We build and run automated sample-handling benches for test laboratories. Our present arms are too slow to serve three instruments from one place. We need a fast five-axis articulated arm that stands on the bench, picks samples all round itself and changes its own tools.

It works continuously, in rooms up to 30 °C with dust and occasional splashes. People work beside the bench, so a power cut must not let the arm or its tool fall. A joint that runs away at full speed must be caught without breaking the arm.

The controller stands in its own cabinet, with five 48 V drives. It connects by a 37-contact and a 26-contact D-sub plug and one 4 mm air tube at 6 bar. The tool flange follows ISO 9409-1-31.5-4-M5 and carries our tool changer (62 mm across, three M4 screws on a 50 mm circle), which needs air and 24 V.

The maker is a small machine shop. Tooling for any one part may cost EUR 2,000 at most, and two fitters assemble the arms with hand tools.

| Target | Value |
|---|---|
| Volume | 50 a year |
| Reach, shoulder to hand pivot | 750 mm |
| Payload | 2 kg |
| Downward force at the tool flange, hard handling | 60 N |
| Speed: shoulder / other axes | 300 / 480 deg/s |
| Travel: waist and roll / shoulder / elbow / hand pitch | ±180 / ±110 / ±130 / ±100 deg |
| Repeatability | 0.2 mm |
| Mass with changer, for a two-person lift | 30 kg at most |
| Base on the bench | within 400 x 400 mm |
| Protection | IP54 |
| Build cost without controller and changer | EUR 9,000 |

## Design

The worst static case is the arm stretched out level with 2 kg. I estimate 44 N m at the shoulder, weight included, so I rate that joint at 49 N m. Its peak is 80 N m, because 60 N at the outstretched flange asks 77. Waist and elbow each get 24 and 40 N m, the wrist 5 and 7 N m.

**Keeping the motors off the end of the arm**

I split the reach into two links of 375 mm. The obvious place for the elbow motor is the elbow, but a braked servo of 1.47 kg there costs the shoulder 1.47 x 9.81 x 0.375 = 5.4 N m. I put it beside the shoulder motor in a tail, 146 mm behind the shoulder axis, where the two together give back 4.2 N m.

The wrist follows the same rule. Two NEMA 23 steppers at the hand would load the shoulder with 1.44 x 9.81 x 0.75 = 10.6 N m. They sit 164 mm behind the elbow instead and help to balance the forearm. Their belts turn the two side gears of a bevel differential: together they pitch the hand, against each other they roll the flange.

**Three belts for each main joint**

Compact precision gearboxes would suit the joints, but three of them would take a large part of EUR 9,000. Steel-corded toothed belts have no gear backlash, and their wheels can be made in the shop. One stage cannot do it. Even two equal stages for the shoulder's 51:1 need a wheel of 186 AT5 teeth on a 26-tooth pinion, 296 mm across. Three stages bring the largest wheel down to 116 teeth, 185 mm.

The ratios are 30.1 at the waist, 51.3 at the shoulder and 30.2 at the elbow. Full speed then asks 2,410, 2,560 and 2,420 rpm of 400 W servos rated at 3,000. With 2.5% lost in each belt, the shoulder's 49 N m asks 49 / 51.3 / 0.927 = 1.03 N m of the motor's 1.27.

The output belts carry the most:

- Waist: 40 N m / 64 mm = 625 N, against 720 N for nine teeth of AT3, 25 wide.
- Shoulder: 80 / 92.3 mm = 867 N, against 896 N for eight teeth of AT5, 32 wide.
- Elbow: 40 / 50.9 mm = 785 N, against 875 N for ten teeth of AT5, 25 wide.

These margins are only 3 to 15%, the shoulder's being the smallest, and the belt maker must confirm the tooth loads. I lay the shafts out round endless belts of stock lengths. There are no idlers, and no belt bends backward. Each countershaft of the main joints runs in a cartridge that one or two jack screws draw along to tension its belt. Keyseats are 0.03 mm tighter than their keys, because play behind the motor's encoder would go straight into the 0.2 mm.

**Frame and joints**

The upper arm hangs on one side of a slim column, and the forearm steps back into the plane of the waist axis. That lets the forearm swing past the upper arm, but the load sits 84 mm off the middle of the joint bearings. Two 7006 angular contact bearings, back to back with centres 39 mm apart, take it: the tilt from 60 N at the tool puts 60 x 84 / 39 = 129 N on each, besides its share of the direct load.

The upper arm is a milled 6061 bar, 80 by 32 mm, pocketed down to ribs. The forearm is two 6 mm side plates that screwed-on sheets close to a box, since only one plate is bolted to the elbow shaft. Shoulder axle and elbow shaft are hollow, 24 and 18 mm, so the harness runs through the joints. They are of 7075 to make up for the bores.

**Catching a runaway**

At full speed, stretched out with 2 kg, I estimate 121 J at the waist, 57 J at the shoulder and 26 J at the elbow. Hard stops would put all of that into teeth and shafts, so polyurethane buffers sit inside the output pulleys. The waist must turn a full circle, which a fixed stop forbids. There a finger under the turret takes a loose ring along to one of two buffers and gains 370 degrees. The roll axis uses the same idea with a small slider.

**Heat against sealing**

At rated torque the tail holds some 48 W of motor losses. Closed, with about 0.25 m² of wall at 5 W/m²K, it would run 38 K above the room. A 50 mm fan with a filter mat should hold that to about 15 K. The price is open outlet slots, which cost me IP54.

**Making fifty a year**

Frame pieces are milled from 6061; flat ones are cut from plate or sheet. Pulleys are turned and hobbed, so their hubs stay smaller than the tooth roots. The main joints' countershafts are turned from 42CrMo4 and ground. Injection moulds for eight covers would break the tooling limit, so the covers are vacuum-formed from ABS over milled tools. That asks for draft, here 2.6 degrees or more, and open shapes, which is why the pods are split in halves. The cable tray and trough are printed in PA12. Motors, belts, small pulleys, bearings, mitre gears and sensors are bought.

**Lines, assembly and service**

Power, signals and air enter at the base, run in a duct under its plate, rise through the waist spindle and cross the two hollow joints. Every cable that passes a joint has loose, finely stranded cores and is free to twist. On the upper arm a tray keeps the forearm's lines off the belts, and three couplings part them there.

The fitters build the base first, then lower the turret over the spindle. Column, shoulder axle, upper arm and tail follow. The forearm is built on its own and joined at the elbow. The upper arm's last four belts then go on from the lowest to the highest, and after them the lines and the covers. Only the turret's cover has to go on earlier, before the shoulder axle shuts it in.

Motors, boards and the first two belts of each main joint are reached with covers off and the cable tray lifted aside. The waist's output belt needs the base plate unscrewed from below. The wrist belts need the sheets and a side plate taken off. The shoulder's output belt is the worst service job: the lines must come out of the axle, and the upper arm off it.

**Check against the brief**

- Reach: met, 2 x 375 = 750 mm.
- Payload: 44 N m against 49 at the shoulder by estimate; to be tested.
- 60 N at the flange: 60 x 0.061 = 3.7 N m at the hand, inside its 5 N m. With the arm stretched out level it puts 60 x 0.811 = 49 N m on the shoulder, on top of about 28 N m from the arm's own weight. That makes 77 N m: a peak of 75 N m would miss it, and the shoulder's 80 N m covers it by estimate. Only 3 N m is left for errors in the estimated weight and for the brakes at the wrist, so the weight's moment has to be measured before release. The peak also puts 80 / 92.3 mm = 867 N on the output belt, against 896 N: the belt maker has to confirm that load, or the upper arm must move out to make room for a wider belt. The structure is to be proof-tested.
- Speed: met by motor speed on the three main axes. Pitch and roll at full speed together ask 1,160 rpm of a stepper, and its torque there is to be tested.
- Travel: met; every stop lies beyond its range, at 185 / 113 / 133 / 101 degrees.
- Runaway: not shown. The buffers are sized on estimated energies, without a drive that still pushes. At the shoulder that adds 80 x 14 / 60 = 19 J, and 76 J meet a buffer that takes 60 J at half its thickness; the elbow's falls short too. They must grow, or a switch must cut the drive at the end of travel. There is none at the roll's slider; to be tested. The waist may run on some 53 degrees while its buffer squeezes, and further if its drive still pushes.
- Power cut: missed at the hand. Shoulder and elbow have power-off brakes (the shoulder's must hold 44 / 51.3 = 0.86 N m, still to be specified) and the changer locks by springs, but the wrist has no brake and sinks slowly. Each wrist drive needs a power-off brake; its torque, its room beside the upper arm and its wires have to be worked out. The 37-contact plug is full, but the 26-contact one has two contacts left, enough to lift both brakes together.
- People beside the bench: open. The outstretched flange moves at 8.38 x 0.811 = 6.8 m/s, and nothing in the model keeps them out of its way; guarding has to be settled with the buyer.
- Repeatability: not shown. The wheels' grooves are at least 0.05 mm wider than the belts' teeth, which can give 0.05 x 811 / 64 = 0.63 mm at the flange when the waist reverses. They must be cut without play, and the arm then tested.
- Mass: the budget is 22.9 kg with the changer and my estimate about 26 kg. Both are under 30; to be weighed.
- Base: met, 345 by 303 mm with the air union.
- Continuous work at 30 °C: to be tested; the drives cut back at 100 °C in a winding.
- IP54: missed. Most covers overlap and the angular contact bearings are sealed, but the forearm's seam stands open by 1.2 mm, there are no gaskets, and the tail has open slots. The tail must be closed and shed its 48 W through a finned aluminium wall, still to be sized. The wrist's caps stand open behind, where the belts come in, and must be closed up to the forearm. Every seam needs a gasket and every turning gap a seal, which adds friction.
- Flange, changer, plugs and air: met, with four M5 on 31.5 mm, three M4 on 50 mm, 24 V, 37 and 26 contacts, and 4 mm fittings for 10 bar.
- Tooling limit: formed covers and stock belts serve it; not costed.
- Build cost: not costed. Belts in place of gearboxes, formed covers and bought pinions serve it.

**Still open**

The model that follows doesn't have the first three of these yet, and all four hold up its release:

- the brakes at the wrist, and the holding torque of the shoulder's
- the sealing, and the tail's cooling with it
- the runaway's remedy, grooves without play, and the guarding
- the belt maker's word on the shoulder's 867 N, and the measured moment of the arm's weight

design.py (build123d, millimetres) builds the pieces and their assembly, and ends with product, the parts list, where each made piece names the folder of its shop programs. Its other words: bodies: what moves as one, the first standing still; joins: how the copies of a body hold; joints: a tree, each at 0 in the pose drawn; stops: copies that meet at the end of a range; couples: gears, screws, belts and cables; followers: pushed along until they touch; cables: drawn only; order: each copy with the way it comes from, and how far; show: about six seconds of the product at work; stands: false if it is held, hung or bolted down; mounted: what a wall, door or bench holds; pushed: stays until it is moved on; yearly: how many are made in a year; spec: the ratings, loads, sizes and flows of such a product; drives: what moves each axis; tools: tool points with their payload. Part 1 of 5:

FILE: design.py
"""Five-axis bench arm: servos on waist, shoulder and elbow, steppers on a differential wrist, toothed belts throughout."""

import math
from collections import defaultdict
from functools import cache

from build123d import *


# ---------------------------------------------------------------- axes
# In the frame of a link x runs along it, y to its front, and z along the joint axes, out from the plane of the waist axis.
SHOULDER_HEIGHT = 365
LINK = 375
POSE_SHOULDER, POSE_ELBOW, POSE_PITCH = 21.5, 98, 27.5  # degrees from straight up, link to link
SWING_WAIST, SWING_SHOULDER, SWING_ELBOW, SWING_PITCH, SWING_ROLL = 180, 110, 130, 100, 180  # to each side

# ---------------------------------------------------------------- standard sizes
PITCH = {3: 0.5, 4: 0.7, 5: 0.8, 6: 1, 8: 1.25}
CLEAR = {3: 3.4, 4: 4.5, 5: 5.5, 6: 6.6, 8: 9}
FINE = 1.5  # pitch of the bearing locknuts
LEAD_IN = 0.5
SLIP = 0.02  # play of pilots and keyed hubs, taken off the shaft
EASY = 0.1  # play of hubs that screws hold
TIGHT = 0.02  # interference of bearings in their bored seats, as N6
DOWEL_SLOT = 1.5  # length of a dowel's slot, in diameters
GLUE_GAP = 0.1  # a hole is drilled so much larger for retaining compound
BEARINGS = {"7008": (40, 68, 15), "7006": (30, 55, 13), "6002": (15, 32, 9), "3002": (15, 32, 13), "3201": (12, 32, 15.9), "6902": (15, 28, 7), "6900": (10, 22, 6), "6800": (10, 19, 5), "688": (8, 16, 5)}
LOCKNUTS = {40: (58, 9), 30: (45, 7)}  # DIN 981 KM8 and KM6: outside, width
CIRCLIPS = {32: (33.7, 5.4), 28: (29.4, 4.8)}  # DIN 472: groove, lug
CIRCLIP_T, CIRCLIP_GROOVE = 1.2, 1.3
SHAFT_CLIP_ROOT, SHAFT_CLIP_T, SHAFT_CLIP_GROOVE, SHAFT_CLIP_LUG = 45.5, 1.75, 1.85, 6.9  # DIN 471, 48 x 1.75
KEYSEATS = {12: (4, 2.5, 1.8), 14: (5, 3, 2.3), 15: (5, 3, 2.3), 30: (6, 3.5, 2.8)}  # DIN 6885, by the shaft: width, depth in the shaft, in the hub
KEY_TIGHT = 0.03  # keyseats and keyways are so much narrower than their keys, as P9 on h6: no hub has backlash
SENSOR_D, SENSOR_L, ELBOW_SENSOR_L, SENSOR_TAIL, SENSOR_GAP, MAGNET_GAP = 8, 52, 30, 2, 0.8, 1.5  # barrel M8 x 1, set by its thread
MAGNET_D, MAGNET_L, MAGNET_DEEP = 4, 2, 4.5  # under the teeth of the wrist pulleys
STUD = 6
SADDLES = {"Column saddle": (22, 22, 23.5, 0), "Arm saddle": (17, 10, 8, STUD), "Forearm saddle": (16, 17, 12.5, STUD)}  # eye's width and height, its middle over the seat, stud
BOARD_L, BOARD_W, BOARD_T, BOARD_HOLES, BOARD_POST = 66, 36, 1.6, 55, 5
PLUGS = {"trunk": (0, -12), "encoder 1": (-18, 12), "encoder 2": (-18, -12), "sensor 1": (18, 12), "sensor 2": (18, -12), "fan": (28, 12)}  # JST PH sockets on a board

# ---------------------------------------------------------------- belts and pulleys, AT3 and AT5
# A tooth in mesh bears 32 N (AT3) or 35 N (AT5) a cm of width, and twelve count at most. At peak torque the output belts pull
# 630 N on 9 teeth (waist, 720 N allowed), 870 N on 8 (shoulder, 900 N) and 790 N on 10 (elbow, 880 N). No belt is bent backward.
# All are endless belts of stock lengths: AT3 300, 351, 399, 450, 549 and 714; AT5 525, 660 and 780.
LAND = {3: 0.2, 5: 0.61}  # pitch line to the pulley's rim
BACK = {3: 0.6, 5: 0.9}  # pitch line to the belt's back
TOOTH = {3: (1.5, 1.1), 5: (2.5, 1.2)}  # width at the tip, height
FLANK, GROOVE_PLAY, BELT_PLAY = 25, 0.05, 1  # degrees; a groove over its tooth; a pulley over its belt's width
STAGES = {  # pitch, belt width, teeth of the wheel, of the pinion, of the belt, middle of the belt in z
    "waist output": (3, 25, 134, 32, 150, 27.5),
    "waist middle": (3, 16, 54, 26, 100, 90.5),
    "waist motor": (3, 10, 90, 26, 117, 50.5),
    "shoulder output": (5, 32, 116, 26, 132, 55.5),
    "shoulder middle": (3, 25, 64, 24, 100, 144.5),
    "shoulder motor": (3, 10, 112, 26, 133, 177.5),
    "elbow output": (5, 25, 64, 24, 105, 127.5),
    "elbow middle": (3, 16, 68, 24, 238, 150),
    "elbow motor": (3, 10, 104, 26, 133, 165),
    "wrist output": (5, 10, 36, 16, 156, 26),
    "wrist motor": (3, 10, 58, 18, 183, 14),
}
FLANGE_T, FLANGE_RISE = 1, {3: 1.5, 5: 2}  # of the bought pinions
HUBS, NOSE_L, WHEEL_RECESS = {12: (22, 18), 15: (26, 19)}, 1.5, 19  # by the shaft: hub, and its nose, which touches the inner ring alone
KEYED_WHEELS = {  # bore, hub length, recess for the shaft's end screw; their keys bear with under 55 MPa at peak torque
    "waist middle": (15, 4.5, 0), "waist motor": (12, 5.6, 0), "shoulder middle": (15, 15.5, 5), "shoulder motor": (12, 13.5, 6), "elbow middle": (15, 8.5, 0), "elbow motor": (12, 6.5, 0),
}

# ---------------------------------------------------------------- motors
SERVO_SIDE, SERVO_PILOT, SERVO_BOLTS, SERVO_FLANGE, SERVO_SHAFT, SERVO_SHAFT_L = 60, 50, 35, 7, 14, 30  # the usual face of 60 mm servos, bolts on R35
SERVO_KEY_L, SERVO_KEY_Z = 20, 18
SERVO_L, BRAKED_SERVO_L = 86, 110
POWER_PLUG, ENCODER_PLUG, PLUG_OUT = 40, 12, 6  # from the servo's rear, and out from its side
MOTOR_PLATE_W, MOTOR_PLATE_T, MOTOR_POST_X, MOTOR_POST_Y = 88, 5, 22, 38
MOUNT_T, MOUNT_FOOT_X, MOUNT_FOOT_L, MOUNT_FOOT_W, MOUNT_SCREWS = 7, 42, 20, 42, 13
STEPPER_SIDE, STEPPER_PILOT, STEPPER_BOLTS, STEPPER_FLANGE, STEPPER_SHAFT, STEPPER_SHAFT_L = 56.4, 38.1, 47.14, 5, 6.35, 24  # NEMA 23
STEPPER_L, STEPPER_ENCODER = 56, 12
FLAT = 0.5  # under set screws
SLIDE, SLACK = 2, 5  # a motor slides each way to tension its belt; a cartridge goes back further, to let the belt over a flange

# ---------------------------------------------------------------- countershafts in their cartridges, z from the flange's seat
CARTRIDGE_D, CARTRIDGE_BORE, CARTRIDGE_FLANGE, CARTRIDGE_FLOOR, CARTRIDGE_NECK, CARTRIDGE_LIP, CARTRIDGE_PLAY = 42, 32, 10.5, 3, 28, 4, 0.4
EAR, JACK_EAR, JACK_L = 9, 15, 16  # an ear round its screw, and ahead of it where the jack screw stands; that screw's length
CARTRIDGES = {  # bearing, spacer if there are two, length on the flange's side, screws; x is the way that tensions the belt
    "Cartridge": ("3201", 0, CARTRIDGE_FLANGE, [(-32, 0), (32, 0)]),
    "Waist cartridge": ("6002", 11, CARTRIDGE_FLANGE, [(-8, -32), (-8, 32)]),
    "Shoulder cartridge": ("6002", 18, 33, [(-32, 0), (32, 0)]),
    "Elbow cartridge": ("3002", 0, CARTRIDGE_FLANGE, [(-38, 0), (38, 0)]),
}
COUNTER_HEAD_T, COUNTER_SPACER_D, SHAFT_SHORT = 2, 20, 0.5
COUNTERSHAFTS = {  # diameter, length, and for each key its start from the head and its length
    "First countershaft": (12, 64.9, [(19, 45)]),
    "Waist first countershaft": (12, 54.5, [(0.3, 16), (36.5, 16)]),
    "Waist countershaft": (15, 83, [(3, 20), (62, 20)]),
    "Shoulder countershaft": (15, 114, [(2, 32), (80.5, 32)]),
    "Elbow countershaft": (15, 72.5, [(15.5, 56)]),
}

# ---------------------------------------------------------------- end stops: polyurethane, struck square
# Squeezed to half, 90 Shore A takes 3.5 J a cm3; 95 Shore A takes 3.3 J at 37%, and 5 J at half. Stretched out with 2 kg and at full speed,
# the arm brings 121 J to the waist's stop (38 cm3 of 95 A: 53 degrees, 335 N m), 57 J to the shoulder's (17 cm3 of 90 A) and 26 J to the elbow's (6 cm3 of 95 A).
BUFFERS = {"Elbow buffer": (17, 24, 15), "Shoulder buffer": (28, 28, 22), "Pitch buffer": (24, 8, 7)}
HARDNESS = {"Elbow buffer": 95, "Shoulder buffer": 90, "Pitch buffer": 90}
OVERRUN, WAIST_OVERRUN = 3, 5  # degrees past the range
WAIST_BUFFER_IN, WAIST_BUFFER_OUT, WAIST_BUFFER_H = 35, 57, 15  # radii and height
STRIKER_IN, STRIKER_T, STRIKER_HALF, STRIKER_TOP_HALF, STRIKER_Z, STRIKER_SCREWS = 48, 8, 8, 25, (37, 45, 53), 18
DOG_ANGLE, DOG_HALF, DOG_LIFT = 17, 6, 0.5  # the striker meets the ring's dog so far from its middle
STOP_RING_D, STOP_RING_T, STOP_RING_PLAY, STOP_LID_D, STOP_LID_T = 56, 22.5, 0.1, 91, 3
DOG_SWING = SWING_WAIST + WAIST_OVERRUN - 180 + DOG_ANGLE
BEAM_DOG_HALF, BEAM_DOG_R, ELBOW_RIB_HALF = 10, 76, 4
STOPS = {  # the angle of the line along which a buffer lies, its struck face and its back beside that line, and its start along it
    "shoulder": (SWING_SHOULDER + OVERRUN, BEAM_DOG_HALF, BEAM_DOG_HALF + BUFFERS["Shoulder buffer"][1], 46),
    "elbow": (SWING_ELBOW + OVERRUN, ELBOW_RIB_HALF, ELBOW_RIB_HALF + BUFFERS["Elbow buffer"][2], 23),
}
ROLL_OVERRUN, PEG_D, PEG_L, PEG_R, PEG_OUT = 5, 3, 10, 17.3, 3  # a peg under the flange takes a slider along in the hand's neck
PEG_GROOVE_W, PEG_GROOVE_DEEP, SLIDER_POCKET_DEEP, SLIDER_HALF, SLIDER_PLAY, SLIDER_SEAT = 3.4, 2.3, 6, 15, 0.2, 3.6
SLIDER_SWING = SWING_ROLL + ROLL_OVERRUN - 180 + SLIDER_HALF

# ---------------------------------------------------------------- base
BASE_T, BASE_R, BASE_NOSE_R, BASE_CENTRE, BASE_FLAT, BASE_EDGE = 18, 155, 134, (8, -56), 139, 2
BASE_FLOOR, BASE_RECESS_R = 12.5, 112
DUCT_W, DUCT_H, BAY_X, BAY_Y, BAY_H = 50, 9.5, 115, (-122, 15.5), 14.5
DUCT_LEDGE, DUCT_LID_PLAY, DUCT_SINK, DUCT_SCREWS = 3, 0.3, 6.8, [(60, 31), (104, 31), (63, -38), (101, -101)]
BENCH_BOLTS, BENCH_BOLT = [(-110, -132), (122, -132)], "ISO4762 M8x35"
BENCH_THREADS = [(-80, 91), (80, 91)]  # M8, bolted from under the bench
BENCH_DOWELS = [(-52, -132), (64, -132)]
BASE_POCKET_Y, BASE_POCKET_R = -144, 137
PANEL_W, PANEL_H, PANEL_T, PANEL_SCREWS, PANEL_ROW = 162, 17, 3, 76.5, -0.5
SOCKETS = {"Motor socket": (-36, 69.3, 63.5, 55.4, 57.7), "Signal socket": (21, 39.1, 33.3, 25.3, 27.5)}  # D-sub shells C and A, IEC 60807: place, flange, screws, mating shell, rear body
SOCKET_H, SOCKET_BODY_H, SOCKET_CUTOUT, SOCKET_BACK, SOCKET_POST, SOCKET_STUD = 12.5, 10.7, (1.4, 0.7), 8, 5, 4  # the standard cut-out is so much larger than the body
AIR_PORT, UNION_D, UNION_BACK = 57, 10, 14  # bulkhead union M10 x 1

# ---------------------------------------------------------------- waist
SPINDLE_BORE, SPINDLE_PILOT, SPINDLE_FLANGE, SPINDLE_FLANGE_T, SPINDLE_COLLAR, SPINDLE_BOLTS, SPINDLE_TOP = 26, 40, 94, 8, 48, 41, 121
SPINDLE_ROOT, LINER_D, LINER_SEAT, LINER_Z, LINER_L = 1, 28, 28.3, 15.7, 106  # the liner stands loose on a shoulder, and the column's foot shuts it in
WAIST_PULLEY_Z, WAIST_PULLEY_W, WAIST_PULLEY_FOOT, WAIST_CUP, WAIST_FLAG, WAIST_FLAG_H = 14.5, 26, 122, 115, 124, 2.5
WAIST_CUP_Z, WAIST_PULLEY_TOP = BASE_FLOOR + SPINDLE_FLANGE_T, WAIST_PULLEY_Z + WAIST_PULLEY_W
WAIST_PULLEY_BOLTS, M6_SINK = 54, 13.5
WAIST_LUG_HALF, WAIST_LUG_TOP, WAIST_LUG_GAP, SHAFT_CLIP_Z = 6, WAIST_CUP_Z + WAIST_BUFFER_H, 0.3, WAIST_CUP_Z + STOP_RING_T + 0.2
DECK_Z, DECK_T, DECK_R = 62, 8, 114
DECK_TOP = DECK_Z + DECK_T
HUB_D, HUB_PILOT, HUB_NECK, HUB_BOLTS, HUB_TOP = 88, 66, 60, 39.5, 114
WAIST_BEARINGS = (73, 96)
FOOT_T, FOOT_WEB, FOOT_RECESS = 16, 8, 63
WAIST_MOTOR_X, WAIST_FIRST_R, WAIST_SENSOR_R, WAIST_SENSOR_ANGLE, WAIST_BOARD_Y = 78, 77, 60.5, 130, 78
SKIRT_POSTS, SKIRT_POST_ANGLE, SKIRT_POST_L = 103, 40, 35

# ---------------------------------------------------------------- column, in the frame of the upright arm
COLUMN_FOOT = HUB_TOP + FOOT_T - SHOULDER_HEIGHT
COLUMN_W, COLUMN_FAR, COLUMN_NEAR, COLUMN_EDGE = 68, -24, 26, 4
COLUMN_WALL, COLUMN_FLOOR, COLUMN_HEAD_FLOOR, COLUMN_HEAD_W, COLUMN_SLOT, COLUMN_SOLE = 8, 6, 14, 32, 24, 32
COLUMN_BOLTS = [(a, b) for a in (-19, 19) for b in (-13, 13)]
LID_T, LID_FOOT, LID_SCREWS = 2, -208, [(x, y) for x in (-198, -130, -62, 0) for y in (-30, 30)]
COLUMN_SADDLE, COLUMN_CLIPS, COLUMN_CLIP_Z = -72, (-90, -150), -16.5

# ---------------------------------------------------------------- shoulder and elbow joints
JOINT_BEARINGS = (58, 97)  # a matched pair of 7006, back to back
JOINT_TIGHT, JOINT_SHIM = 0.04, 0.5  # a seat as P7, which stays tight in the warm beam; the shim is chosen so that the cap nips the outer rings by 0.03
JOINT_COLLAR, JOINT_NECK, JOINT_BOLTS = 37, 49, 34
AXLE_BORE, AXLE_FLANGE, AXLE_FLANGE_T, AXLE_PILOT_L, AXLE_BOLTS, AXLE_END = 24, 66, 12, 6, 27, 119
SHOULDER_PULLEY_W, SHOULDER_PULLEY_WEB, SHOULDER_PULLEY_ROOM, SHOULDER_CUP, SHOULDER_FLAG, SHOULDER_FLAG_H = 35, 8, 84, 171, 179, 4
SHOULDER_HOLES, SHOULDER_HOLE_D, SHOULDER_SENSOR_R, SHOULDER_SENSOR_ANGLE = 64, 25, 87, 110
ELBOW_BORE, ELBOW_FLANGE, ELBOW_FLANGE_T, ELBOW_PILOT_L, ELBOW_BOLTS, ELBOW_END = 18, 64, 10, 5, 25, 154
ELBOW_HUB, ELBOW_WEB, ELBOW_NUT_Z, ELBOW_PULLEY_W, ELBOW_CUP, ELBOW_FLAG, ELBOW_FLAG_H = 42, 7, 146, 27, 90, (80, 92), 12
ELBOW_KEY_L, ELBOW_KEY_Z = 32, 126.5
ELBOW_RING_D, ELBOW_RING_T, STOP_H, STOP_BOLT, STOP_SINK, STOP_PILOT, STOP_PILOT_L = 86, 3, 28, 35.5, 11, 11, 5
BRACKET_X, BRACKET_FOOT, BRACKET_W, BRACKET_H, BRACKET_T, BRACKET_AXIS, BRACKET_SCREWS = 322, 17, 24, 52, 2, 43, 6

# ---------------------------------------------------------------- upper arm
BEAM_W, BEAM_IN, BEAM_OUT, BOSS_END = 80, 78, 110, 54
BEAM_WALL, BEAM_FLOOR, BEAM_RIB, BEAM_RIBS, BEAM_CORNER = 6, 3, 6, 62, 5.5  # zigzag ribs begin at BEAM_RIBS, one to a board's length
BEAM_POCKETS = (72, 176)
BEAM_RECESS, BEAM_GUTTER, BEAM_GUTTER_W, BEAM_HOLES, BEAM_HOLE_D = (184, 292), 154, 22, ((-31, 31, 55), 23), 18  # round the elbow's cartridge
TAIL_T, TAIL_HALF, TAIL_END, TAIL_NOSE = 10, 99, -173, 72
TAIL_TOP = BEAM_OUT + TAIL_T
TAIL_SCREWS, TAIL_DOWELS = [(62, -29), (62, 29)], [(46, -31), (46, 31)]
SHOULDER_COUNTER_Y, SHOULDER_FIRST_Y, ELBOW_FIRST_Y, TAIL_MOTOR_Y, TAIL_MOTOR_Z = 3, -40, 27, 67, 151
CABLE_HOLE, CABLE_HOLE_D = (16, 55), 20
TAIL_WINDOWS = [(-72, 70, 26), (-20, 56, 22), (-18, -68, 26)]  # place and size; they pass the fan's air down to the motors
TAIL_COVER_SCREWS, ARM_COVER_SCREWS, ARM_COVER_SCREW_Z = (-100, -60, -20), (111, 270), 104
TAIL_SADDLES = [(40, -23.5, 0), (38, 43, -62), (66, 12, 0)]  # place and heading; they hold the lines down, under the long belt
TRAY_X, TRAY_HALF, TRAY_T, TRAY_RIM, TRAY_POST_L, TRAY_LANE = (90, 311), 35, 2, 12, 50, 23
TRAY_COLLAR, TRAY_COLLAR_H, TRAY_HOLE, TRAY_HOLE_D = 30, 16, 286, 10  # round the second wheel's hub; for the elbow sensor's lead
TRAY_POSTS, TRAY_TOP = [(180, TRAY_LANE), (304, TRAY_LANE), (304, -TRAY_LANE)], BEAM_OUT + TRAY_POST_L + TRAY_T
COUPLING_X, COUPLINGS = 148, {"Power coupling": (-17, 26, 22, 11), "Signal coupling": (14, 26, 16, 11), "Tube union": (27.5, 32, 9, 9)}  # on the tray: y, length, width, height
FAN_SIDE, FAN_T, FAN_HOLES, FAN_BORE, FAN_HUB, FAN_Y, FAN_Z = 50, 10, 40, 47, 25, -9, 135.5
CAP_POSTS, CAP_POST_L = [(LINK - 18, 92), (LINK - 4, 104)], 15

# ---------------------------------------------------------------- forearm
SIDE_IN, SIDE_T, SIDE_HALF = 33, 6, 33
SIDE_OUT = SIDE_IN + SIDE_T
PAD_FRONT, PAD_BACK, PAD_H = -134, -197, 61
STEPPER_Y, STEPPER_Z, STEPPER_HEAD = 29.5, 3, 3
WEB_T, WEB_SPINE, WEB_BAR, WEB_BARS, WEB_NOSE, WEB_END, WEB_SCREWS = 12, 20, 26, (96, 173, 253), 18, 336, 7
TIE_X, TIE_W = -104, 12
TIE_RELIEF_W, TIE_RELIEF_DEEP = 14, 3  # for the wrist's motor belts
FORE_POSTS, FORE_POST_L, FORE_BOARD_X, WRIST_SENSOR_Z, FORE_SADDLE_X = (TIE_X, WEB_BARS[0], WEB_BARS[2]), 32, 173, 25, 87
CROSS_COLLAR, CROSS_COLLAR_D, WRIST_PINION_HUB, WRIST_PINION_HUB_L = 8.5, 10.5, 22, 11
CHORD_T, CHORD_W, CHORD_START, CHORD_WINDOW, CHORD_SCREWS = 2, 79, -36, 50, range(-30, 331, 60)
TROUGH_X, TROUGH_W, TROUGH_H, TROUGH_T, TROUGH_SUMP, TROUGH_EAR = (-96, 82), 15, 25, 1.5, ((-60, 40), 14, 19), 11.5  # its sump: start and end, half its floor, depth
SNOUT_BORE, SNOUT_END = 20, 26
GUARD_FOOT, GUARD_HALF, GUARD_H, GUARD_SLOT, GUARD_SLOT_IN, GUARD_HOLES = 17, 32.5, 31.4, (17, 24), 18, [(-11, -10), (-11, 10)]
CLIPS, CLIP_Z, CLIP_AXIS, CLIP_EYE = (173, 207, 227, 248), 14, 4, (9.6, 5.2)
BANDS, BAND_W, BAND_T = (217, 290), 4.8, 1.3  # cable ties round the covers
GROMMET, GROMMET_BORE, GROMMET_HOLE, GROMMET_D, GROMMET_LIP = (112, 9), 8, 12, 16, 1.5

# ---------------------------------------------------------------- wrist, z along the roll axis
HAND_R, HAND_W, NECK_D, NECK_END = 37, 40, 48, 52
CAP_R, CAP_IN, CAP_OUT, CAP_EDGE, CAP_BOLTS, CAP_MOUTH = 37.5, 21, 44, 5, 20, 6
CAP_CROWN, CAP_RIM, CAP_SEAT = 48, 41, 7  # heights of the dome; the screws' counterbores
HAND_WEB, HAND_POCKET, HAND_NECK, GEAR_ROOM = 20, 42, 24, 27
GEAR_MODULE, GEAR_TEETH, GEAR_FACE, GEAR_FRONT, GEAR_BACKLASH = 1.5, 24, 7.5, 13.5, 0.02  # mitre gears, set by shims
SIDE_GEAR_HUB, SIDE_GEAR_SEAT, SIDE_GEAR_END, ROLL_GEAR_HUB, ROLL_GEAR_END, ROLL_PIN_Z = 28, 21, 31.5, 24, 26, 23
PITCH_COLLAR, PITCH_HEAD, PITCH_TIGHT, MESH_SHIM, ROLL_BEARINGS, ROLL_COLLAR = 13, 17, 0.03, 0.5, (29, 42), 19
GEAR_WHEEL_W, WRIST_WHEEL_W = WRIST_PINION_HUB_L, SIDE_GEAR_END - SIDE_GEAR_SEAT
FLANGE_Z, FLANGE_D, FLANGE_BOLTS, FLANGE_RECESS, FLANGE_DEEP, FLANGE_THICK = 61, 40, 15.75, 20, 4, 8  # ISO 9409-1-31.5-4-M5
TOOL_T, TOOL_R, TOOL_ARM, TOOL_ARM_W, TOOL_SINK = 10, 36, 79, 20, 5.5
CHANGER_D, CHANGER_H, CHANGER_NOSE, CHANGER_END, CHANGER_BOLTS, CHANGER_SINK = 62, 20, 36, 37, 25, 4.5
CHANGER_PORT_ANGLE, CHANGER_PLUG_ANGLE, CHANGER_PASS, CHANGER_PLUNGER, TOOL_PLUG_L = 240, 300, 24.5, 6, 26
STRUT_T, STRUT_ROOT, STRUT_H, STRUT_TIP, STRUT_SCREWS = 12, 32, 28, 11, (37, 73)

# ---------------------------------------------------------------- covers of vacuum-formed ABS
WALL, DRAFT, LAP, LAP_STEP, GAP = 2, 2.6, 6, 2.4, 0.6
SLOPE = math.tan(math.radians(DRAFT))
SKIRT_Z, SKIRT_R, SKIRT_TOP_R, SKIRT_EDGE, SKIRT_STEP, SKIRT_STEP_Z = 21.5, 130, 119.5, 8, 2.5, 92
SKIRT_TOP = DECK_TOP + SKIRT_POST_L + WALL
FLARE_R, FLARE_WAIST, FLARE_TOP_R, FLARE_TOP = 86, (61, 124), 48, 156
HUMP_Y, HUMP_R, HUMP_TOP = (-39, 57), 116.5, 153.5  # over the waist motor
TAIL_COVER_END, TAIL_COVER_Z, TAIL_COVER_CORNER, TAIL_SEAM, COVER_EDGE = -190, (28.5, 192), 14, 16, 10
SPOT_FACE, SPOT_FACE_DEEP = 7, 0.3  # seats of the tail cover's screws
VENT_L, VENT_W, VENT_PITCH, VENT_DEEP, INLET, INLETS, OUTLET, OUTLETS = 40, 4, 8, 8, (-13, 140), 5, (-144, 66), 7  # middles and counts
FILTER = (44, 40, 3)
ARM_COVER_X, ARM_COVER_Z = (86, 303), (98, 180)
ARM_HALF = BEAM_W / 2 + WALL + SLOPE * (BEAM_OUT - ARM_COVER_Z[0])
ARM_COVER_SEAT = ARM_HALF - SLOPE * (ARM_COVER_SCREW_Z - 2.5 - ARM_COVER_Z[0])
ELBOW_CAP_R, ELBOW_CAP_END, ELBOW_CAP_END_HALF, ELBOW_CAP_FLAT, ELBOW_CAP_Z, ELBOW_SEAM = 57, 296, 48, 30, (70.5, 192), 20
TAIL_WINDOW, CAP_WINDOW, NOTCH_DEEP = (TAIL_HALF - 21, TAIL_HALF + 4), (ELBOW_CAP_END, ELBOW_CAP_END + 19), 12
FORE_NOTCH, FORE_NOTCH_DEEP = ELBOW_FLANGE + 1.5, 7
FORE_HALF, FORE_TOP, FORE_EDGE, FORE_SEAM = 44, WEB_T / 2 + FORE_POST_L + WALL, 6, 0.6
BUMP_X, BUMP_Z, BUMP_TOP, BUMP_CORNER = (-206, -118), (-71, 45), 76, 8

X, Y, Z = Vector(1, 0, 0), Vector(0, 1, 0), Vector(0, 0, 1)


# ================================================================ layout of the belts
def polar(r, angle, about=(0, 0)):
    return about[0] + r * math.cos(math.radians(angle)), about[1] + r * math.sin(math.radians(angle))


def circle_of(count, r, start=0, about=(0, 0)):
    return [polar(r, start + 360 * k / count, about) for k in range(count)]


def radius(teeth, pitch):
    return teeth * pitch / (2 * math.pi)


def rim(stage):
    pitch, _, teeth = STAGES[stage][:3]
    return radius(teeth, pitch) - LAND[pitch]


def runs(wheels):
    """The pitch line anticlockwise round wheels (x, y, r): for each its normal where the belt arrives, the wrap and the straight run after it."""
    leave = []
    for (x0, y0, r0), (x1, y1, r1) in zip(wheels, wheels[::-1]):
        apart = math.hypot(x1 - x0, y1 - y0)
        leave.append((math.atan2(y1 - y0, x1 - x0) - math.acos((r0 - r1) / apart), math.sqrt(apart**2 - (r0 - r1) ** 2)))
    return [(before[0], (after[0] - before[0]) % math.tau, after[1]) for before, after in zip(leave[::-1], leave)]


def pair(stage, wheel, pinion):
    pitch, _, large, small = STAGES[stage][:4]
    return [(*wheel, radius(large, pitch)), (*pinion, radius(small, pitch))]


def centres(stage):
    """How far apart the stage's pulleys take its belt."""
    slack, taut = 70, 400
    for _ in range(50):
        apart = (slack + taut) / 2
        wheels = pair(stage, (0, 0), (apart, 0))
        length = sum(r * wrap + run for (_, _, r), (_, wrap, run) in zip(wheels, runs(wheels)))
        slack, taut = (apart, taut) if length < STAGES[stage][0] * STAGES[stage][4] else (slack, apart)
    return apart


def behind(shaft, stage, y, way=-1):
    return shaft[0] + way * math.sqrt(centres(stage) ** 2 - (y - shaft[1]) ** 2), y


def round_from(shaft, stage, r):
    """The place at radius r that is the stage's centres clockwise from a shaft."""
    here = math.hypot(*shaft)
    return polar(r, math.degrees(math.atan2(shaft[1], shaft[0]) - math.acos((here**2 + r**2 - centres(stage) ** 2) / (2 * here * r))))


def pull(stage):
    """The angle from a stage's wheel to its pinion."""
    (x0, y0, _), (x1, y1, _) = WHEELS[stage]
    return math.degrees(math.atan2(y1 - y0, x1 - x0))


WAIST_MOTOR = (WAIST_MOTOR_X, 0)
WAIST_FIRST = round_from(WAIST_MOTOR, "waist motor", WAIST_FIRST_R)
WAIST_COUNTER = round_from(WAIST_FIRST, "waist middle", centres("waist output"))
SHOULDER_COUNTER = behind((0, 0), "shoulder output", SHOULDER_COUNTER_Y)
SHOULDER_FIRST = behind(SHOULDER_COUNTER, "shoulder middle", SHOULDER_FIRST_Y, 1)
SHOULDER_MOTOR = behind(SHOULDER_FIRST, "shoulder motor", -TAIL_MOTOR_Y)
ELBOW_COUNTER = behind((LINK, 0), "elbow output", 0)
ELBOW_FIRST = behind(ELBOW_COUNTER, "elbow middle", ELBOW_FIRST_Y)
ELBOW_MOTOR = behind(ELBOW_FIRST, "elbow motor", TAIL_MOTOR_Y)
CROSS_SHAFT = behind((LINK, 0), "wrist output", 0)
STEPPER = behind(CROSS_SHAFT, "wrist motor", -STEPPER_Y)
WHEELS = {
    "waist output": pair("waist output", (0, 0), WAIST_COUNTER),
    "waist middle": pair("waist middle", WAIST_COUNTER, WAIST_FIRST),
    "waist motor": pair("waist motor", WAIST_FIRST, WAIST_MOTOR),
    "shoulder output": pair("shoulder output", (0, 0), SHOULDER_COUNTER),
    "shoulder middle": pair("shoulder middle", SHOULDER_COUNTER, SHOULDER_FIRST),
    "shoulder motor": pair("shoulder motor", SHOULDER_FIRST, SHOULDER_MOTOR),
    "elbow output": pair("elbow output", (LINK, 0), ELBOW_COUNTER),
    "elbow middle": pair("elbow middle", ELBOW_COUNTER, ELBOW_FIRST),
    "elbow motor": pair("elbow motor", ELBOW_FIRST, ELBOW_MOTOR),
    "wrist output": pair("wrist output", (LINK, 0), CROSS_SHAFT),
    "wrist motor": pair("wrist motor", CROSS_SHAFT, STEPPER),
}


def mesh(stages, angle):
    """From the joint back to the motor: where each belt's first tooth lies, and the angle at which its pinion's grooves take the teeth."""
    out = {}
    for stage in stages:
        pitch, ((_, _, large), (_, _, small)) = STAGES[stage][0], WHEELS[stage]
        (on_wheel, wrap, run), (on_pinion, _, _) = runs(WHEELS[stage])
        first = (math.radians(angle) - on_wheel) * large % pitch
        angle = math.degrees(on_pinion + (first - large * wrap - run) % pitch / small)
        out[stage] = (first, angle)
    return out


MESH = (
    mesh(["waist output", "waist middle", "waist motor"], 0)
    | mesh(["shoulder output", "shoulder middle", "shoulder motor"], -POSE_SHOULDER)
    | mesh(["elbow output", "elbow middle", "elbow motor"], POSE_ELBOW)
    | mesh(["wrist output", "wrist motor"], POSE_PITCH + 180 / GEAR_TEETH)
)

# ================================================================ patterns that two pieces share
SERVO_HOLES = circle_of(4, SERVO_BOLTS, 45)
MOTOR_POSTS = [(a * MOTOR_POST_X, b * MOTOR_POST_Y) for a in (-1, 1) for b in (-1, 1)]
STEPPER_HOLES = circle_of(4, STEPPER_BOLTS / math.sqrt(2), 45)
MOUNT_HOLES = [(MOUNT_FOOT_X, a * MOUNT_SCREWS) for a in (-1, 1)]
BOARD_SCREWS = [(-BOARD_HOLES / 2, 0), (BOARD_HOLES / 2, 0)]
SPINDLE_HOLES = circle_of(6, SPINDLE_BOLTS)[1:]  # none over the duct
WAIST_PULLEY_HOLES, WAIST_DOWEL = circle_of(4, WAIST_PULLEY_BOLTS, 45), [(-WAIST_PULLEY_BOLTS, 0)]
DECK_HOLES, FOOT_HOLES = circle_of(6, HUB_BOLTS, 30), circle_of(6, HUB_BOLTS)
SKIRT_HOLES, STRIKER_DOWEL = circle_of(3, SKIRT_POSTS, SKIRT_POST_ANGLE), [(-STRIKER_IN - STRIKER_T / 2, 0)]
STRIKER_HOLES = [(STRIKER_DOWEL[0][0], a * STRIKER_SCREWS) for a in (-1, 1)]
WAIST_SENSOR, SHOULDER_SENSOR = polar(WAIST_SENSOR_R, WAIST_SENSOR_ANGLE), polar(SHOULDER_SENSOR_R, SHOULDER_SENSOR_ANGLE)
AXLE_HOLES, AXLE_DOWEL = circle_of(6, AXLE_BOLTS), [polar(AXLE_BOLTS, 30)]
ELBOW_HOLES, ELBOW_DOWEL = circle_of(6, ELBOW_BOLTS, 30), [(-ELBOW_BOLTS, 0)]
TAIL_HOLES = [polar(JOINT_BOLTS, a) for a in (-100, -55, 55, 100, 180)] + TAIL_SCREWS
RING_HOLES, STOP_HOLES = [polar(JOINT_BOLTS, a) for a in (-90, 0, 90)], [(-STOP_BOLT, 0)]
BRACKET_HOLES = [(BRACKET_X - BRACKET_FOOT + 5, a * BRACKET_SCREWS) for a in (-1, 1)]
ARM_BOARD_X, FAN_SCREWS = BEAM_RIBS + BOARD_HOLES, [(FAN_Y + a * FAN_HOLES / 2, FAN_Z - FAN_HOLES / 2) for a in (-1, 1)]
TROUGH_HOLES = [(TIE_X, -TROUGH_EAR), (FORE_SADDLE_X, -TROUGH_EAR), (FORE_SADDLE_X, TROUGH_EAR)]  # in the tie, and twice in the web
WEB_HOLES, WEB_DOWELS = [(x + a * WEB_SCREWS, 0) for x in WEB_BARS for a in (-1, 1)], [(x, 0) for x in WEB_BARS[::2]]
CHORD_HOLES = [(x, a * (SIDE_IN + SIDE_T / 2)) for x in CHORD_SCREWS for a in (-1, 1)]
CAP_HOLES = circle_of(3, CAP_BOLTS)
FLANGE_HOLES, FLANGE_DOWEL, FLANGE_PEG = circle_of(4, FLANGE_BOLTS, 45), [(0, FLANGE_BOLTS)], [(0, -PEG_R)]
CHANGER_HOLES = circle_of(3, CHANGER_BOLTS, 90)
GEAR_WHEEL_HOLES, WRIST_WHEEL_HOLES = circle_of(3, 17.5, 60), circle_of(4, 20.5, 45)


def moved(spots, about):
    return [(x + about[0], y + about[1]) for x, y in spots]


def level(spots, z):
    return [(x, y, z) for x, y in spots]


def seat(spot, way=-Z):
    """The place of a screw, pin or drill that enters at spot and points that way."""
    return Location(Plane(origin=spot, x_dir=X if abs(way.X) < 0.01 else way.cross(Z) * -1, z_dir=-way))


def shaft_at(x, y, z, angle=0, flip=False):
    return Pos(x, y, z) * Rot(0, 0, angle) * Rot(180 * flip, 0, 0)


def cartridge_screws(name, stage):
    """Where the screws stand of the cartridge that carries a stage's pinion."""
    frame = shaft_at(*WHEELS[stage][1][:2], 0, pull(stage))
    return [tuple((frame * Pos(x, y)).position)[:2] for x, y in CARTRIDGES[name][3]]


# ================================================================ features
LOW, HIGH = (Align.CENTER, Align.CENTER, Align.MIN), (Align.CENTER, Align.CENTER, Align.MAX)


def drill(spots, d, depth, way=-Z):
    with Locations(*[seat(spot, way) for spot in spots]):
        Cylinder(d / 2, depth, align=HIGH, mode=Mode.SUBTRACT)


def tap(spots, d, depth, way=-Z):
    """Blind threads, with the tap drill three pitches deeper."""
    drill(spots, d, depth, way)
    drill(spots, round(d - PITCH[d], 1), depth + 3 * PITCH[d], way)


def ream(spots, d, depth, way=-Z):
    """Blind holes for dowels, with the drill a little deeper."""
    drill(spots, d, depth, way)
    drill(spots, d - 0.2, depth + 1, way)


def slot_dowel(spot, d, z, depth, toward_fit):
    """The second of two close fits is a slot that points at the first: it clocks the piece and leaves their distance free."""
    with BuildSketch(Plane.XY.offset(z)) as slot:
        with Locations(spot):
            SlotOverall(DOWEL_SLOT * d, d + SLIP, rotation=math.degrees(math.atan2(toward_fit[1] - spot[1], toward_fit[0] - spot[0])))
    extrude(slot.sketch, amount=depth, dir=-Z, mode=Mode.SUBTRACT)


def sink(spots, d, depth, way=-Z):
    """Lead-ins and countersinks of 90 degrees, d across at the face."""
    with Locations(*[seat(spot, way) for spot in spots]):
        Cone(d / 2 - depth, d / 2, depth, align=HIGH, mode=Mode.SUBTRACT)


def half_section(*corners):
    """The section of a turned piece from corners (diameter, z), or (diameter, z, chamfer)."""
    points = [Vector(c[0] / 2, 0, c[1]) for c in corners]
    outline = []
    for k, corner in enumerate(corners):
        here, neighbours = points[k], (points[k - 1], points[(k + 1) % len(points)])
        outline += [here + (p - here).normalized() * corner[2] for p in neighbours] if len(corner) > 2 else [here]
    return Face(Wire.make_polygon(outline))


def relief(d, z):
    """Corners of the undercut between a seat and the locknut's thread above z."""
    return (d, z - 3.5), (d - 2.2, z - 3.5), (d - 2.2, z - 0.5), (d, z - 0.5)


def rounded_outline(*corners):
    """A sketch from corners (x, y, radius)."""
    turn = sum(a[0] * b[1] - a[1] * b[0] for a, b in zip(corners, corners[1:] + corners[:1]))
    with BuildSketch() as outline:
        Polygon(*[c[:2] for c in corners][:: 1 if turn > 0 else -1], align=None)
        for x, y, r in corners:
            if r:
                fillet(outline.vertices().sort_by_distance((x, y, 0))[0], r)
    return outline.sketch


def cut_teeth(teeth, pitch, z, width):
    """Grooves with a little play, the first on x."""
    (tip, height), flank = TOOTH[pitch], math.tan(math.radians(FLANK))
    floor, mouth = (tip + GROOVE_PLAY) / 2, (tip + GROOVE_PLAY) / 2 + (height + 0.2) * flank
    with BuildSketch(Plane.XY.offset(z)) as grooves:
        with PolarLocations(radius(teeth, pitch) - LAND[pitch] - height - GROOVE_PLAY, teeth):
            Polygon((0, -floor), (height + 0.2, -mouth), (height + 0.2, mouth), (0, floor), align=None)
    extrude(grooves.sketch, amount=width, dir=Z, mode=Mode.SUBTRACT)


def cut_keyway(bore, z, length):
    width, _, depth = KEYSEATS[bore]
    with Locations((0, 0, z)):
        Box(bore / 2 + depth, width - KEY_TIGHT, length, align=(Align.MIN, Align.CENTER, Align.MIN), mode=Mode.SUBTRACT)


def cut_flat(d, z, length):
    """A flat for a set screw, toward x."""
    with Locations((d / 2 - FLAT, 0, z)):
        Box(FLAT + 1, d, length, align=(Align.MIN, Align.CENTER, Align.MIN), mode=Mode.SUBTRACT)


def cut_keyseat(d, z, length):
    width, depth, _ = KEYSEATS[d]
    with BuildSketch(Plane(origin=(d / 2 - depth, 0, z), x_dir=Z, z_dir=X)) as keyseat:
        SlotOverall(length, width - KEY_TIGHT)
    extrude(keyseat.sketch, amount=depth, dir=X, mode=Mode.SUBTRACT)


def flag_gap(d, z, angle):
    """The half that is cut from a pulley's raised ring, clockwise from the home sensor's angle. What stays tells on which side of zero the joint is."""
    with BuildSketch(Plane.XY.offset(z)) as half:
        Rectangle(d + 16, d / 2 + 8, angle, align=(Align.CENTER, Align.MAX))
    return half.sketch


def stop_sector(joint):
    """What lies behind the backs of a joint's two buffers."""
    angle, _, back, _ = STOPS[joint]
    apex = (-back / math.sin(math.radians(angle)), 0)
    return rounded_outline(*[(*spot, 0) for spot in (apex, polar(LINK, angle, apex), polar(LINK, 180, apex), polar(LINK, -angle, apex))])


def cartridge_slot(stage):
    """Guides the spigot of the cartridge that carries a stage's pinion."""
    width = CARTRIDGE_D + CARTRIDGE_PLAY
    with BuildSketch() as slot:
        with Locations(polar((SLIDE - SLACK) / 2, pull(stage), WHEELS[stage][1])):
            SlotOverall(width + SLIDE + SLACK, width, rotation=pull(stage))
    return slot.sketch


# ================================================================ base and waist
def duct_outline():
    half, (low, high) = DUCT_W / 2, BAY_Y
    return rounded_outline((-half, -half, half - 1), (BAY_X - 44, -half, 10), (BAY_X + 14, low + 1, 7), (BAY_X + 14, high - 3, 7), (BAY_X - 12, half, 10), (-half, half, half - 1))


def bay_outline():
    (low, high), out = BAY_Y, BASE_FLAT + 10
    return rounded_outline((BAY_X, low, 7), (out, low, 7), (out, high, 7), (BAY_X, high, 7))


def duct_recess():
    """Takes the lid of duct and bay."""
    half, low, high, out = DUCT_W / 2 + DUCT_LEDGE, BAY_Y[0] - DUCT_LEDGE, BAY_Y[1] + DUCT_LEDGE, BASE_FLAT + 10
    return rounded_outline((-half, -half, half - 1), (48, -half, 8), (BAY_X - 12, low, 8), (out, low, 7), (out, high, 7), (BAY_X + 10, high, 8), (BAY_X - 4, half + 9, 8), (54, half + 9, 8), (42, half, 8), (-half, half, half - 1))


def base_pocket():
    with BuildSketch() as pocket:
        with Locations(BASE_CENTRE):
            Circle(BASE_POCKET_R)
        split(bisect_by=Plane.XZ.offset(-BASE_POCKET_Y), keep=Keep.TOP)
        fillet(pocket.vertices(), 7)
    return pocket.sketch


def base_outline():
    """Two circles and their tangents; the sockets' flat is cut from it."""
    heading = math.degrees(math.atan2(BASE_CENTRE[1], BASE_CENTRE[0]))
    touch = [heading + a * math.degrees(math.acos((BASE_NOSE_R - BASE_R) / math.hypot(*BASE_CENTRE))) for a in (-1, 1)]
    with BuildSketch() as outline:
        Circle(BASE_NOSE_R)
        with Locations(BASE_CENTRE):
            Circle(BASE_R)
        Polygon(*[polar(BASE_NOSE_R, a) for a in touch[::-1]], *[polar(BASE_R, a, BASE_CENTRE) for a in touch], align=None)
    return outline.sketch


def make_base_plate():
    """Bolted to the bench. The harness runs in a duct underneath, from the sockets to the waist axis.
    Spindle and pulley are screwed on from below: the plate comes off over the wired socket panel, and the waist's output belt after it."""
    with BuildPart() as plate:
        extrude(base_outline(), amount=BASE_T, dir=Z)
        chamfer(plate.edges().group_by(Axis.Z)[-1], BASE_EDGE)
        split(bisect_by=Plane.YZ.offset(BASE_FLAT), keep=Keep.BOTTOM)
        drill([(0, 0, BASE_T)], 2 * BASE_RECESS_R, BASE_T - BASE_FLOOR)
        drill([(0, 0, BASE_T)], SPINDLE_PILOT, BASE_T)
        sink([(0, 0, BASE_FLOOR)], SPINDLE_PILOT + 2 * LEAD_IN, LEAD_IN)
        extrude(duct_outline(), amount=DUCT_H, dir=Z, mode=Mode.SUBTRACT)
        extrude(bay_outline(), amount=BAY_H, dir=Z, mode=Mode.SUBTRACT)
        extrude(duct_recess(), amount=LID_T, dir=Z, mode=Mode.SUBTRACT)
        tap(level(DUCT_SCREWS, LID_T), 3, 5, Z)
        extrude(base_pocket(), amount=BAY_H, dir=Z, mode=Mode.SUBTRACT)
        drill(level(WAIST_DOWEL, BASE_FLOOR), 6, BASE_FLOOR)
        drill(level(SPINDLE_HOLES + WAIST_PULLEY_HOLES, BASE_FLOOR), CLEAR[6], BASE_FLOOR)
        sink(level(SPINDLE_HOLES + WAIST_PULLEY_HOLES, 0), M6_SINK, (M6_SINK - CLEAR[6]) / 2, Z)
        drill(level(BENCH_BOLTS, BASE_T), CLEAR[8], BASE_T)
        drill(level(BENCH_THREADS, BASE_T), 8, BASE_T)
        drill(level(BENCH_DOWELS, BASE_T), 6, BASE_T)
        tap([(BASE_FLAT, BASE_CENTRE[1] + a * PANEL_SCREWS, BASE_T / 2) for a in (-1, 1)], 3, 8, -X)
    return plate.part


def make_duct_lid():
    """Shuts the harness in from below, flush with the base's sole."""
    with BuildPart() as lid:
        with BuildSketch():
            add(duct_recess())
            split(bisect_by=Plane.YZ.offset(BASE_FLAT), keep=Keep.BOTTOM)
            offset(amount=-DUCT_LID_PLAY)
        extrude(amount=LID_T, dir=Z)
        drill(level(DUCT_SCREWS, LID_T), CLEAR[3], LID_T)
        sink(level(DUCT_SCREWS, 0), DUCT_SINK, (DUCT_SINK - CLEAR[3]) / 2, Z)
    return lid.part


def make_socket_panel():
    with BuildPart() as panel:
        with BuildSketch():
            RectangleRounded(PANEL_W, PANEL_H, 2)
            for x, _, _, _, body in SOCKETS.values():
                with Locations((x, PANEL_ROW)):
                    RectangleRounded(body + SOCKET_CUTOUT[0], SOCKET_BODY_H + SOCKET_CUTOUT[1], 3.4, mode=Mode.SUBTRACT)
        extrude(amount=PANEL_T)
        drill([(x + a * screws / 2, PANEL_ROW, PANEL_T) for x, _, screws, _, _ in SOCKETS.values() for a in (-1, 1)], 3, PANEL_T)
        drill([(AIR_PORT, PANEL_ROW, PANEL_T)], UNION_D, PANEL_T)
        drill([(a * PANEL_SCREWS, 0, PANEL_T) for a in (-1, 1)], CLEAR[3], PANEL_T)
    return panel.part


def make_waist_spindle():
    d, _, width = BEARINGS["7008"]
    flange, pilot, clip = BASE_FLOOR + SPINDLE_FLANGE_T, SPINDLE_PILOT - SLIP, SHAFT_CLIP_Z + SHAFT_CLIP_GROOVE
    with BuildPart() as spindle:
        revolve(half_section(
            (SPINDLE_BORE, DUCT_H, 5), (pilot, DUCT_H, LEAD_IN), (pilot, BASE_FLOOR), (SPINDLE_FLANGE - EASY, BASE_FLOOR, LEAD_IN), (SPINDLE_FLANGE - EASY, flange, LEAD_IN),
            (SPINDLE_COLLAR, flange, SPINDLE_ROOT), (SPINDLE_COLLAR, SHAFT_CLIP_Z), (SHAFT_CLIP_ROOT, SHAFT_CLIP_Z), (SHAFT_CLIP_ROOT, clip), (SPINDLE_COLLAR, clip),
            (SPINDLE_COLLAR, WAIST_BEARINGS[0], LEAD_IN), (d, WAIST_BEARINGS[0]), *relief(d, WAIST_BEARINGS[1] + width), (d, SPINDLE_TOP, 1),
            (LINER_SEAT, SPINDLE_TOP, LEAD_IN), (LINER_SEAT, LINER_Z), (SPINDLE_BORE, LINER_Z),
        ), Axis.Z)
        drill(level(SPINDLE_HOLES, flange), 6, SPINDLE_FLANGE_T)
    return spindle.part


def waist_pulley_blank():
    d, top, lug, under, flag = 2 * rim("waist output"), WAIST_PULLEY_TOP, 2 * WAIST_BUFFER_IN, WAIST_CUP_Z + WAIST_LUG_GAP, WAIST_PULLEY_TOP + WAIST_FLAG_H
    return half_section(
        (lug, under), (SPINDLE_FLANGE, under), (SPINDLE_FLANGE, BASE_FLOOR, LEAD_IN), (WAIST_PULLEY_FOOT, BASE_FLOOR), (WAIST_PULLEY_FOOT, WAIST_PULLEY_Z), (d, WAIST_PULLEY_Z),
        (d, top), (WAIST_FLAG, top), (WAIST_FLAG, flag), (WAIST_CUP, flag), (WAIST_CUP, WAIST_LUG_TOP), (lug, WAIST_LUG_TOP),
    )


def waist_cup():
    """The channel of dog and buffers, on both sides of the lug that backs them."""
    with BuildSketch(Plane.XY.offset(WAIST_LUG_TOP)) as cup:
        with Locations(Rot(0, 0, 180)):
            Circle(WAIST_CUP / 2)
        with Locations((-WAIST_BUFFER_IN + 1, 0)):
            Rectangle(WAIST_CUP, 2 * WAIST_LUG_HALF, align=(Align.MAX, Align.CENTER), mode=Mode.SUBTRACT)
        fillet([v for v in cup.vertices() if v.X < -WAIST_BUFFER_IN], 4.2)
    return cup.sketch


def waist_flag_gap():
    return flag_gap(WAIST_FLAG, WAIST_PULLEY_TOP + WAIST_FLAG_H, WAIST_SENSOR_ANGLE)

def make_waist_pulley():
    """Stands still on the base, round the spindle's flange; the turret's pinion walks round it. Its cup holds the waist's stop, and its rim is the home flag."""
    with BuildPart() as pulley:
        revolve(waist_pulley_blank(), Axis.Z)
        extrude(waist_cup(), amount=WAIST_BUFFER_H, dir=-Z, mode=Mode.SUBTRACT)
        extrude(waist_flag_gap(), amount=WAIST_FLAG_H, dir=-Z, mode=Mode.SUBTRACT)
        cut_teeth(STAGES["waist output"][2], 3, WAIST_PULLEY_Z, WAIST_PULLEY_W)
        drill(level(WAIST_PULLEY_HOLES, BASE_FLOOR), 6, SPINDLE_FLANGE_T, Z)
        ream(level(WAIST_DOWEL, BASE_FLOOR), 6, 9, Z)
    return pulley.part


def dog_outline():
    """A bar whose end flares, so that the striker lies flat on it."""
    apex = (STRIKER_HALF / math.sin(math.radians(DOG_ANGLE)), 0)
    with BuildSketch() as dog:
        Polygon(apex, polar(WAIST_CUP, -DOG_ANGLE, apex), polar(WAIST_CUP, DOG_ANGLE, apex), align=None)
        Rectangle(WAIST_CUP, 2 * DOG_HALF, align=(Align.MIN, Align.CENTER))
    return dog.sketch


@cache
def make_waist_buffer():
    """An arc from the dog to the lug; the other is this one turned over. Cup, floor and the stop ring's lid keep it from buckling, and leave it room to bulge."""
    with BuildPart() as pad:
        with BuildSketch() as outline:
            Circle(WAIST_BUFFER_OUT)
            Circle(WAIST_BUFFER_IN, mode=Mode.SUBTRACT)
            with Locations((0, WAIST_LUG_HALF)):
                Rectangle(2 * WAIST_CUP, WAIST_CUP, align=(Align.CENTER, Align.MIN), mode=Mode.INTERSECT)
            Rectangle(2 * WAIST_CUP, WAIST_CUP, DOG_SWING, align=(Align.CENTER, Align.MIN), mode=Mode.INTERSECT)
            add(dog_outline(), rotation=DOG_SWING, mode=Mode.SUBTRACT)
            fillet(outline.vertices().sort_by(Axis.X)[0], 4.5)
        extrude(amount=WAIST_BUFFER_H / 2, both=True)
    return pad.part


def make_stop_ring():
    """Turns freely on the spindle. The striker takes its dog along to either buffer, which lets the waist turn 370 degrees freely and no more."""
    bore = SPINDLE_COLLAR + STOP_RING_PLAY
    with BuildPart() as ring:
        with BuildSketch(Plane.XY.offset(DOG_LIFT)) as outline:
            add(dog_outline())
            Circle(STRIKER_IN + STRIKER_T, mode=Mode.INTERSECT)
            Circle(STOP_RING_D / 2)
            fillet([v for v in outline.vertices() if v.X < STOP_RING_D / 2 and abs(v.Y) > 1], 5.2)
        extrude(amount=STOP_RING_T - DOG_LIFT)
        Cylinder(STOP_RING_D / 2, DOG_LIFT, align=LOW)
        with BuildSketch(Plane.XY.offset(STOP_RING_T)) as lid:
            add(outline.sketch_local)
            Circle(STOP_LID_D / 2)
            fillet([v for v in lid.vertices() if 0 < v.X < STOP_LID_D / 2 and abs(v.Y) > 1], 1.6)
        extrude(amount=-STOP_LID_T)
        drill([(0, 0, STOP_RING_T)], bore, STOP_RING_T)
        sink([(0, 0, 0)], bore + 2 * (SPINDLE_ROOT + 0.2), SPINDLE_ROOT + 0.2, Z)
    return ring.part


def make_striker():
    """Hangs under the deck, y up; its finger reaches into the waist pulley's cup."""
    tip, neck, shoulder = STRIKER_Z
    half = [(STRIKER_HALF, tip, 1), (STRIKER_HALF, neck, 4), (STRIKER_TOP_HALF, shoulder, 3), (STRIKER_TOP_HALF, DECK_Z, 1)]
    with BuildPart() as striker:
        extrude(rounded_outline(*half, *[(-x, y, r) for x, y, r in half[::-1]]), amount=STRIKER_T, dir=Z)
        tap([(a * STRIKER_SCREWS, DECK_Z, STRIKER_T / 2) for a in (-1, 1)], 5, 9, -Y)
        drill([(0, DECK_Z, STRIKER_T / 2)], 5, 9, -Y)
    return striker.part


def make_waist_hub():
    bore, pilot, low = BEARINGS["7008"][1] - TIGHT, HUB_PILOT - SLIP, DECK_TOP - 3
    with BuildPart() as hub:
        revolve(half_section(
            (HUB_NECK, low), (pilot, low, LEAD_IN), (pilot, DECK_TOP), (HUB_D, DECK_TOP, LEAD_IN), (HUB_D, HUB_TOP, LEAD_IN),
            (bore, HUB_TOP, LEAD_IN), (bore, WAIST_BEARINGS[0]), (HUB_NECK, WAIST_BEARINGS[0]),
        ), Axis.Z)
        tap(level(DECK_HOLES, DECK_TOP), 5, 14, Z)
        tap(level(FOOT_HOLES, HUB_TOP), 5, 12)
    return hub.part


def sleeve(bore, d, length):
    with BuildPart() as ring:
        revolve(half_section((bore, 0, 0.2), (d, 0, 0.2), (d, length, 0.2), (bore, length, 0.2)), Axis.Z)
    return ring.part


def outer_spacer(bearing, places, wall):
    _, d, width = BEARINGS[bearing]
    return sleeve(d - 2 * wall, d - 0.1, places[1] - places[0] - width)


def inner_spacer(bearing, places, d):
    """Ground together with the outer spacer to one length, so that the locknut draws up the preload that is ground into the bearings."""
    bore, _, width = BEARINGS[bearing]
    return sleeve(bore + 0.1, d, places[1] - places[0] - width)


def make_waist_spacer():
    return outer_spacer("7008", WAIST_BEARINGS, 4)


def make_waist_inner_spacer():
    return inner_spacer("7008", WAIST_BEARINGS, SPINDLE_COLLAR)


def make_deck():
    """The turret's floor: it carries the waist drive, the striker, the sensor, a board and the skirt."""
    with BuildPart() as deck:
        with BuildSketch(Plane.XY.offset(DECK_Z)):
            Circle(DECK_R)
            Circle(HUB_PILOT / 2, mode=Mode.SUBTRACT)
            with Locations((WAIST_MOTOR_X + 10, 0)):
                RectangleRounded(SERVO_SIDE + 21, SERVO_SIDE + 2 * SLIDE + 1, 5, mode=Mode.SUBTRACT)
            for stage in ("waist output", "waist middle"):
                add(cartridge_slot(stage), mode=Mode.SUBTRACT)
            with Locations(polar(DECK_R, pull("waist output"))):
                Rectangle(2 * (DECK_R - centres("waist output")), CARTRIDGE_D + CARTRIDGE_PLAY, pull("waist output"), mode=Mode.SUBTRACT)
            with Locations(*moved(MOTOR_POSTS, WAIST_MOTOR)):
                SlotOverall(CLEAR[5] + 2 * SLIDE, CLEAR[5], rotation=90, mode=Mode.SUBTRACT)
            with Locations(*[polar(DECK_R - 29, a) for a in (146, 180)], (0, WAIST_BOARD_Y)):
                Circle(19, mode=Mode.SUBTRACT)
        extrude(amount=DECK_T)
        sink([(0, 0, DECK_TOP)], HUB_PILOT + 2 * LEAD_IN, LEAD_IN)
        drill(level(DECK_HOLES + STRIKER_HOLES, DECK_TOP), CLEAR[5], DECK_T)
        drill(level(STRIKER_DOWEL, DECK_TOP), 5, DECK_T)
        drill(level(cartridge_screws("Waist cartridge", "waist output") + cartridge_screws("Cartridge", "waist middle"), DECK_TOP), 6, DECK_T)
        drill(level(SKIRT_HOLES + moved(BOARD_SCREWS, (0, WAIST_BOARD_Y)), DECK_TOP), 3, DECK_T)
        drill([(*WAIST_SENSOR, DECK_TOP)], SENSOR_D, DECK_T)
    return deck.part


def make_column_foot():
    """Joins the column to the hub. Its spigot clamps the waist bearings' outer rings, and is faced to their measured stack."""
    _, d, width = BEARINGS["7008"]
    low, top = WAIST_BEARINGS[1] + width, HUB_TOP + FOOT_T
    with BuildPart() as foot:
        revolve(half_section(
            (FOOT_RECESS, low), (d - TIGHT - SLIP, low, LEAD_IN), (d - TIGHT - SLIP, HUB_TOP), (HUB_D, HUB_TOP, LEAD_IN), (HUB_D, top, 1),
            (SPINDLE_BORE, top, 1.5), (SPINDLE_BORE, top - FOOT_WEB, 0.3), (FOOT_RECESS, top - FOOT_WEB),
        ), Axis.Z)
        drill(level(FOOT_HOLES, top), CLEAR[5], FOOT_T)
        drill(level(COLUMN_BOLTS, top), CLEAR[6], FOOT_WEB)
        sink(level(COLUMN_BOLTS, top - FOOT_WEB), M6_SINK, (M6_SINK - CLEAR[6]) / 2, Z)
    return foot.part


def column_outline(foot):
    with BuildSketch() as outline:
        Rectangle(-foot, COLUMN_W, align=(Align.MAX, Align.CENTER))
        Circle(COLUMN_W / 2)
    return outline.sketch


def column_pockets():
    """Sketches on the far face, each with its depth."""
    half, head, slot, sole = COLUMN_W / 2 - COLUMN_WALL, COLUMN_HEAD_W / 2, COLUMN_SLOT / 2, COLUMN_FOOT + COLUMN_SOLE
    far, depth = Plane.XY.offset(COLUMN_FAR), COLUMN_NEAR - COLUMN_FAR
    return {
        "channel": (far * rounded_outline((sole, -half, 9), (-40, -half, 9), (-40, half, 9), (sole, half, 9)), depth - COLUMN_FLOOR),
        "head": (far * rounded_outline((-54, -head, 9), (head, -head, 15), (head, head, 15), (-54, head, 9)), depth - COLUMN_HEAD_FLOOR),
        "slot in the sole": (far * rounded_outline((COLUMN_FOOT - 12, -slot, 9), (sole + 12, -slot, 9), (sole + 12, slot, 9), (COLUMN_FOOT - 12, slot, 9)), depth - COLUMN_HEAD_FLOOR),
    }
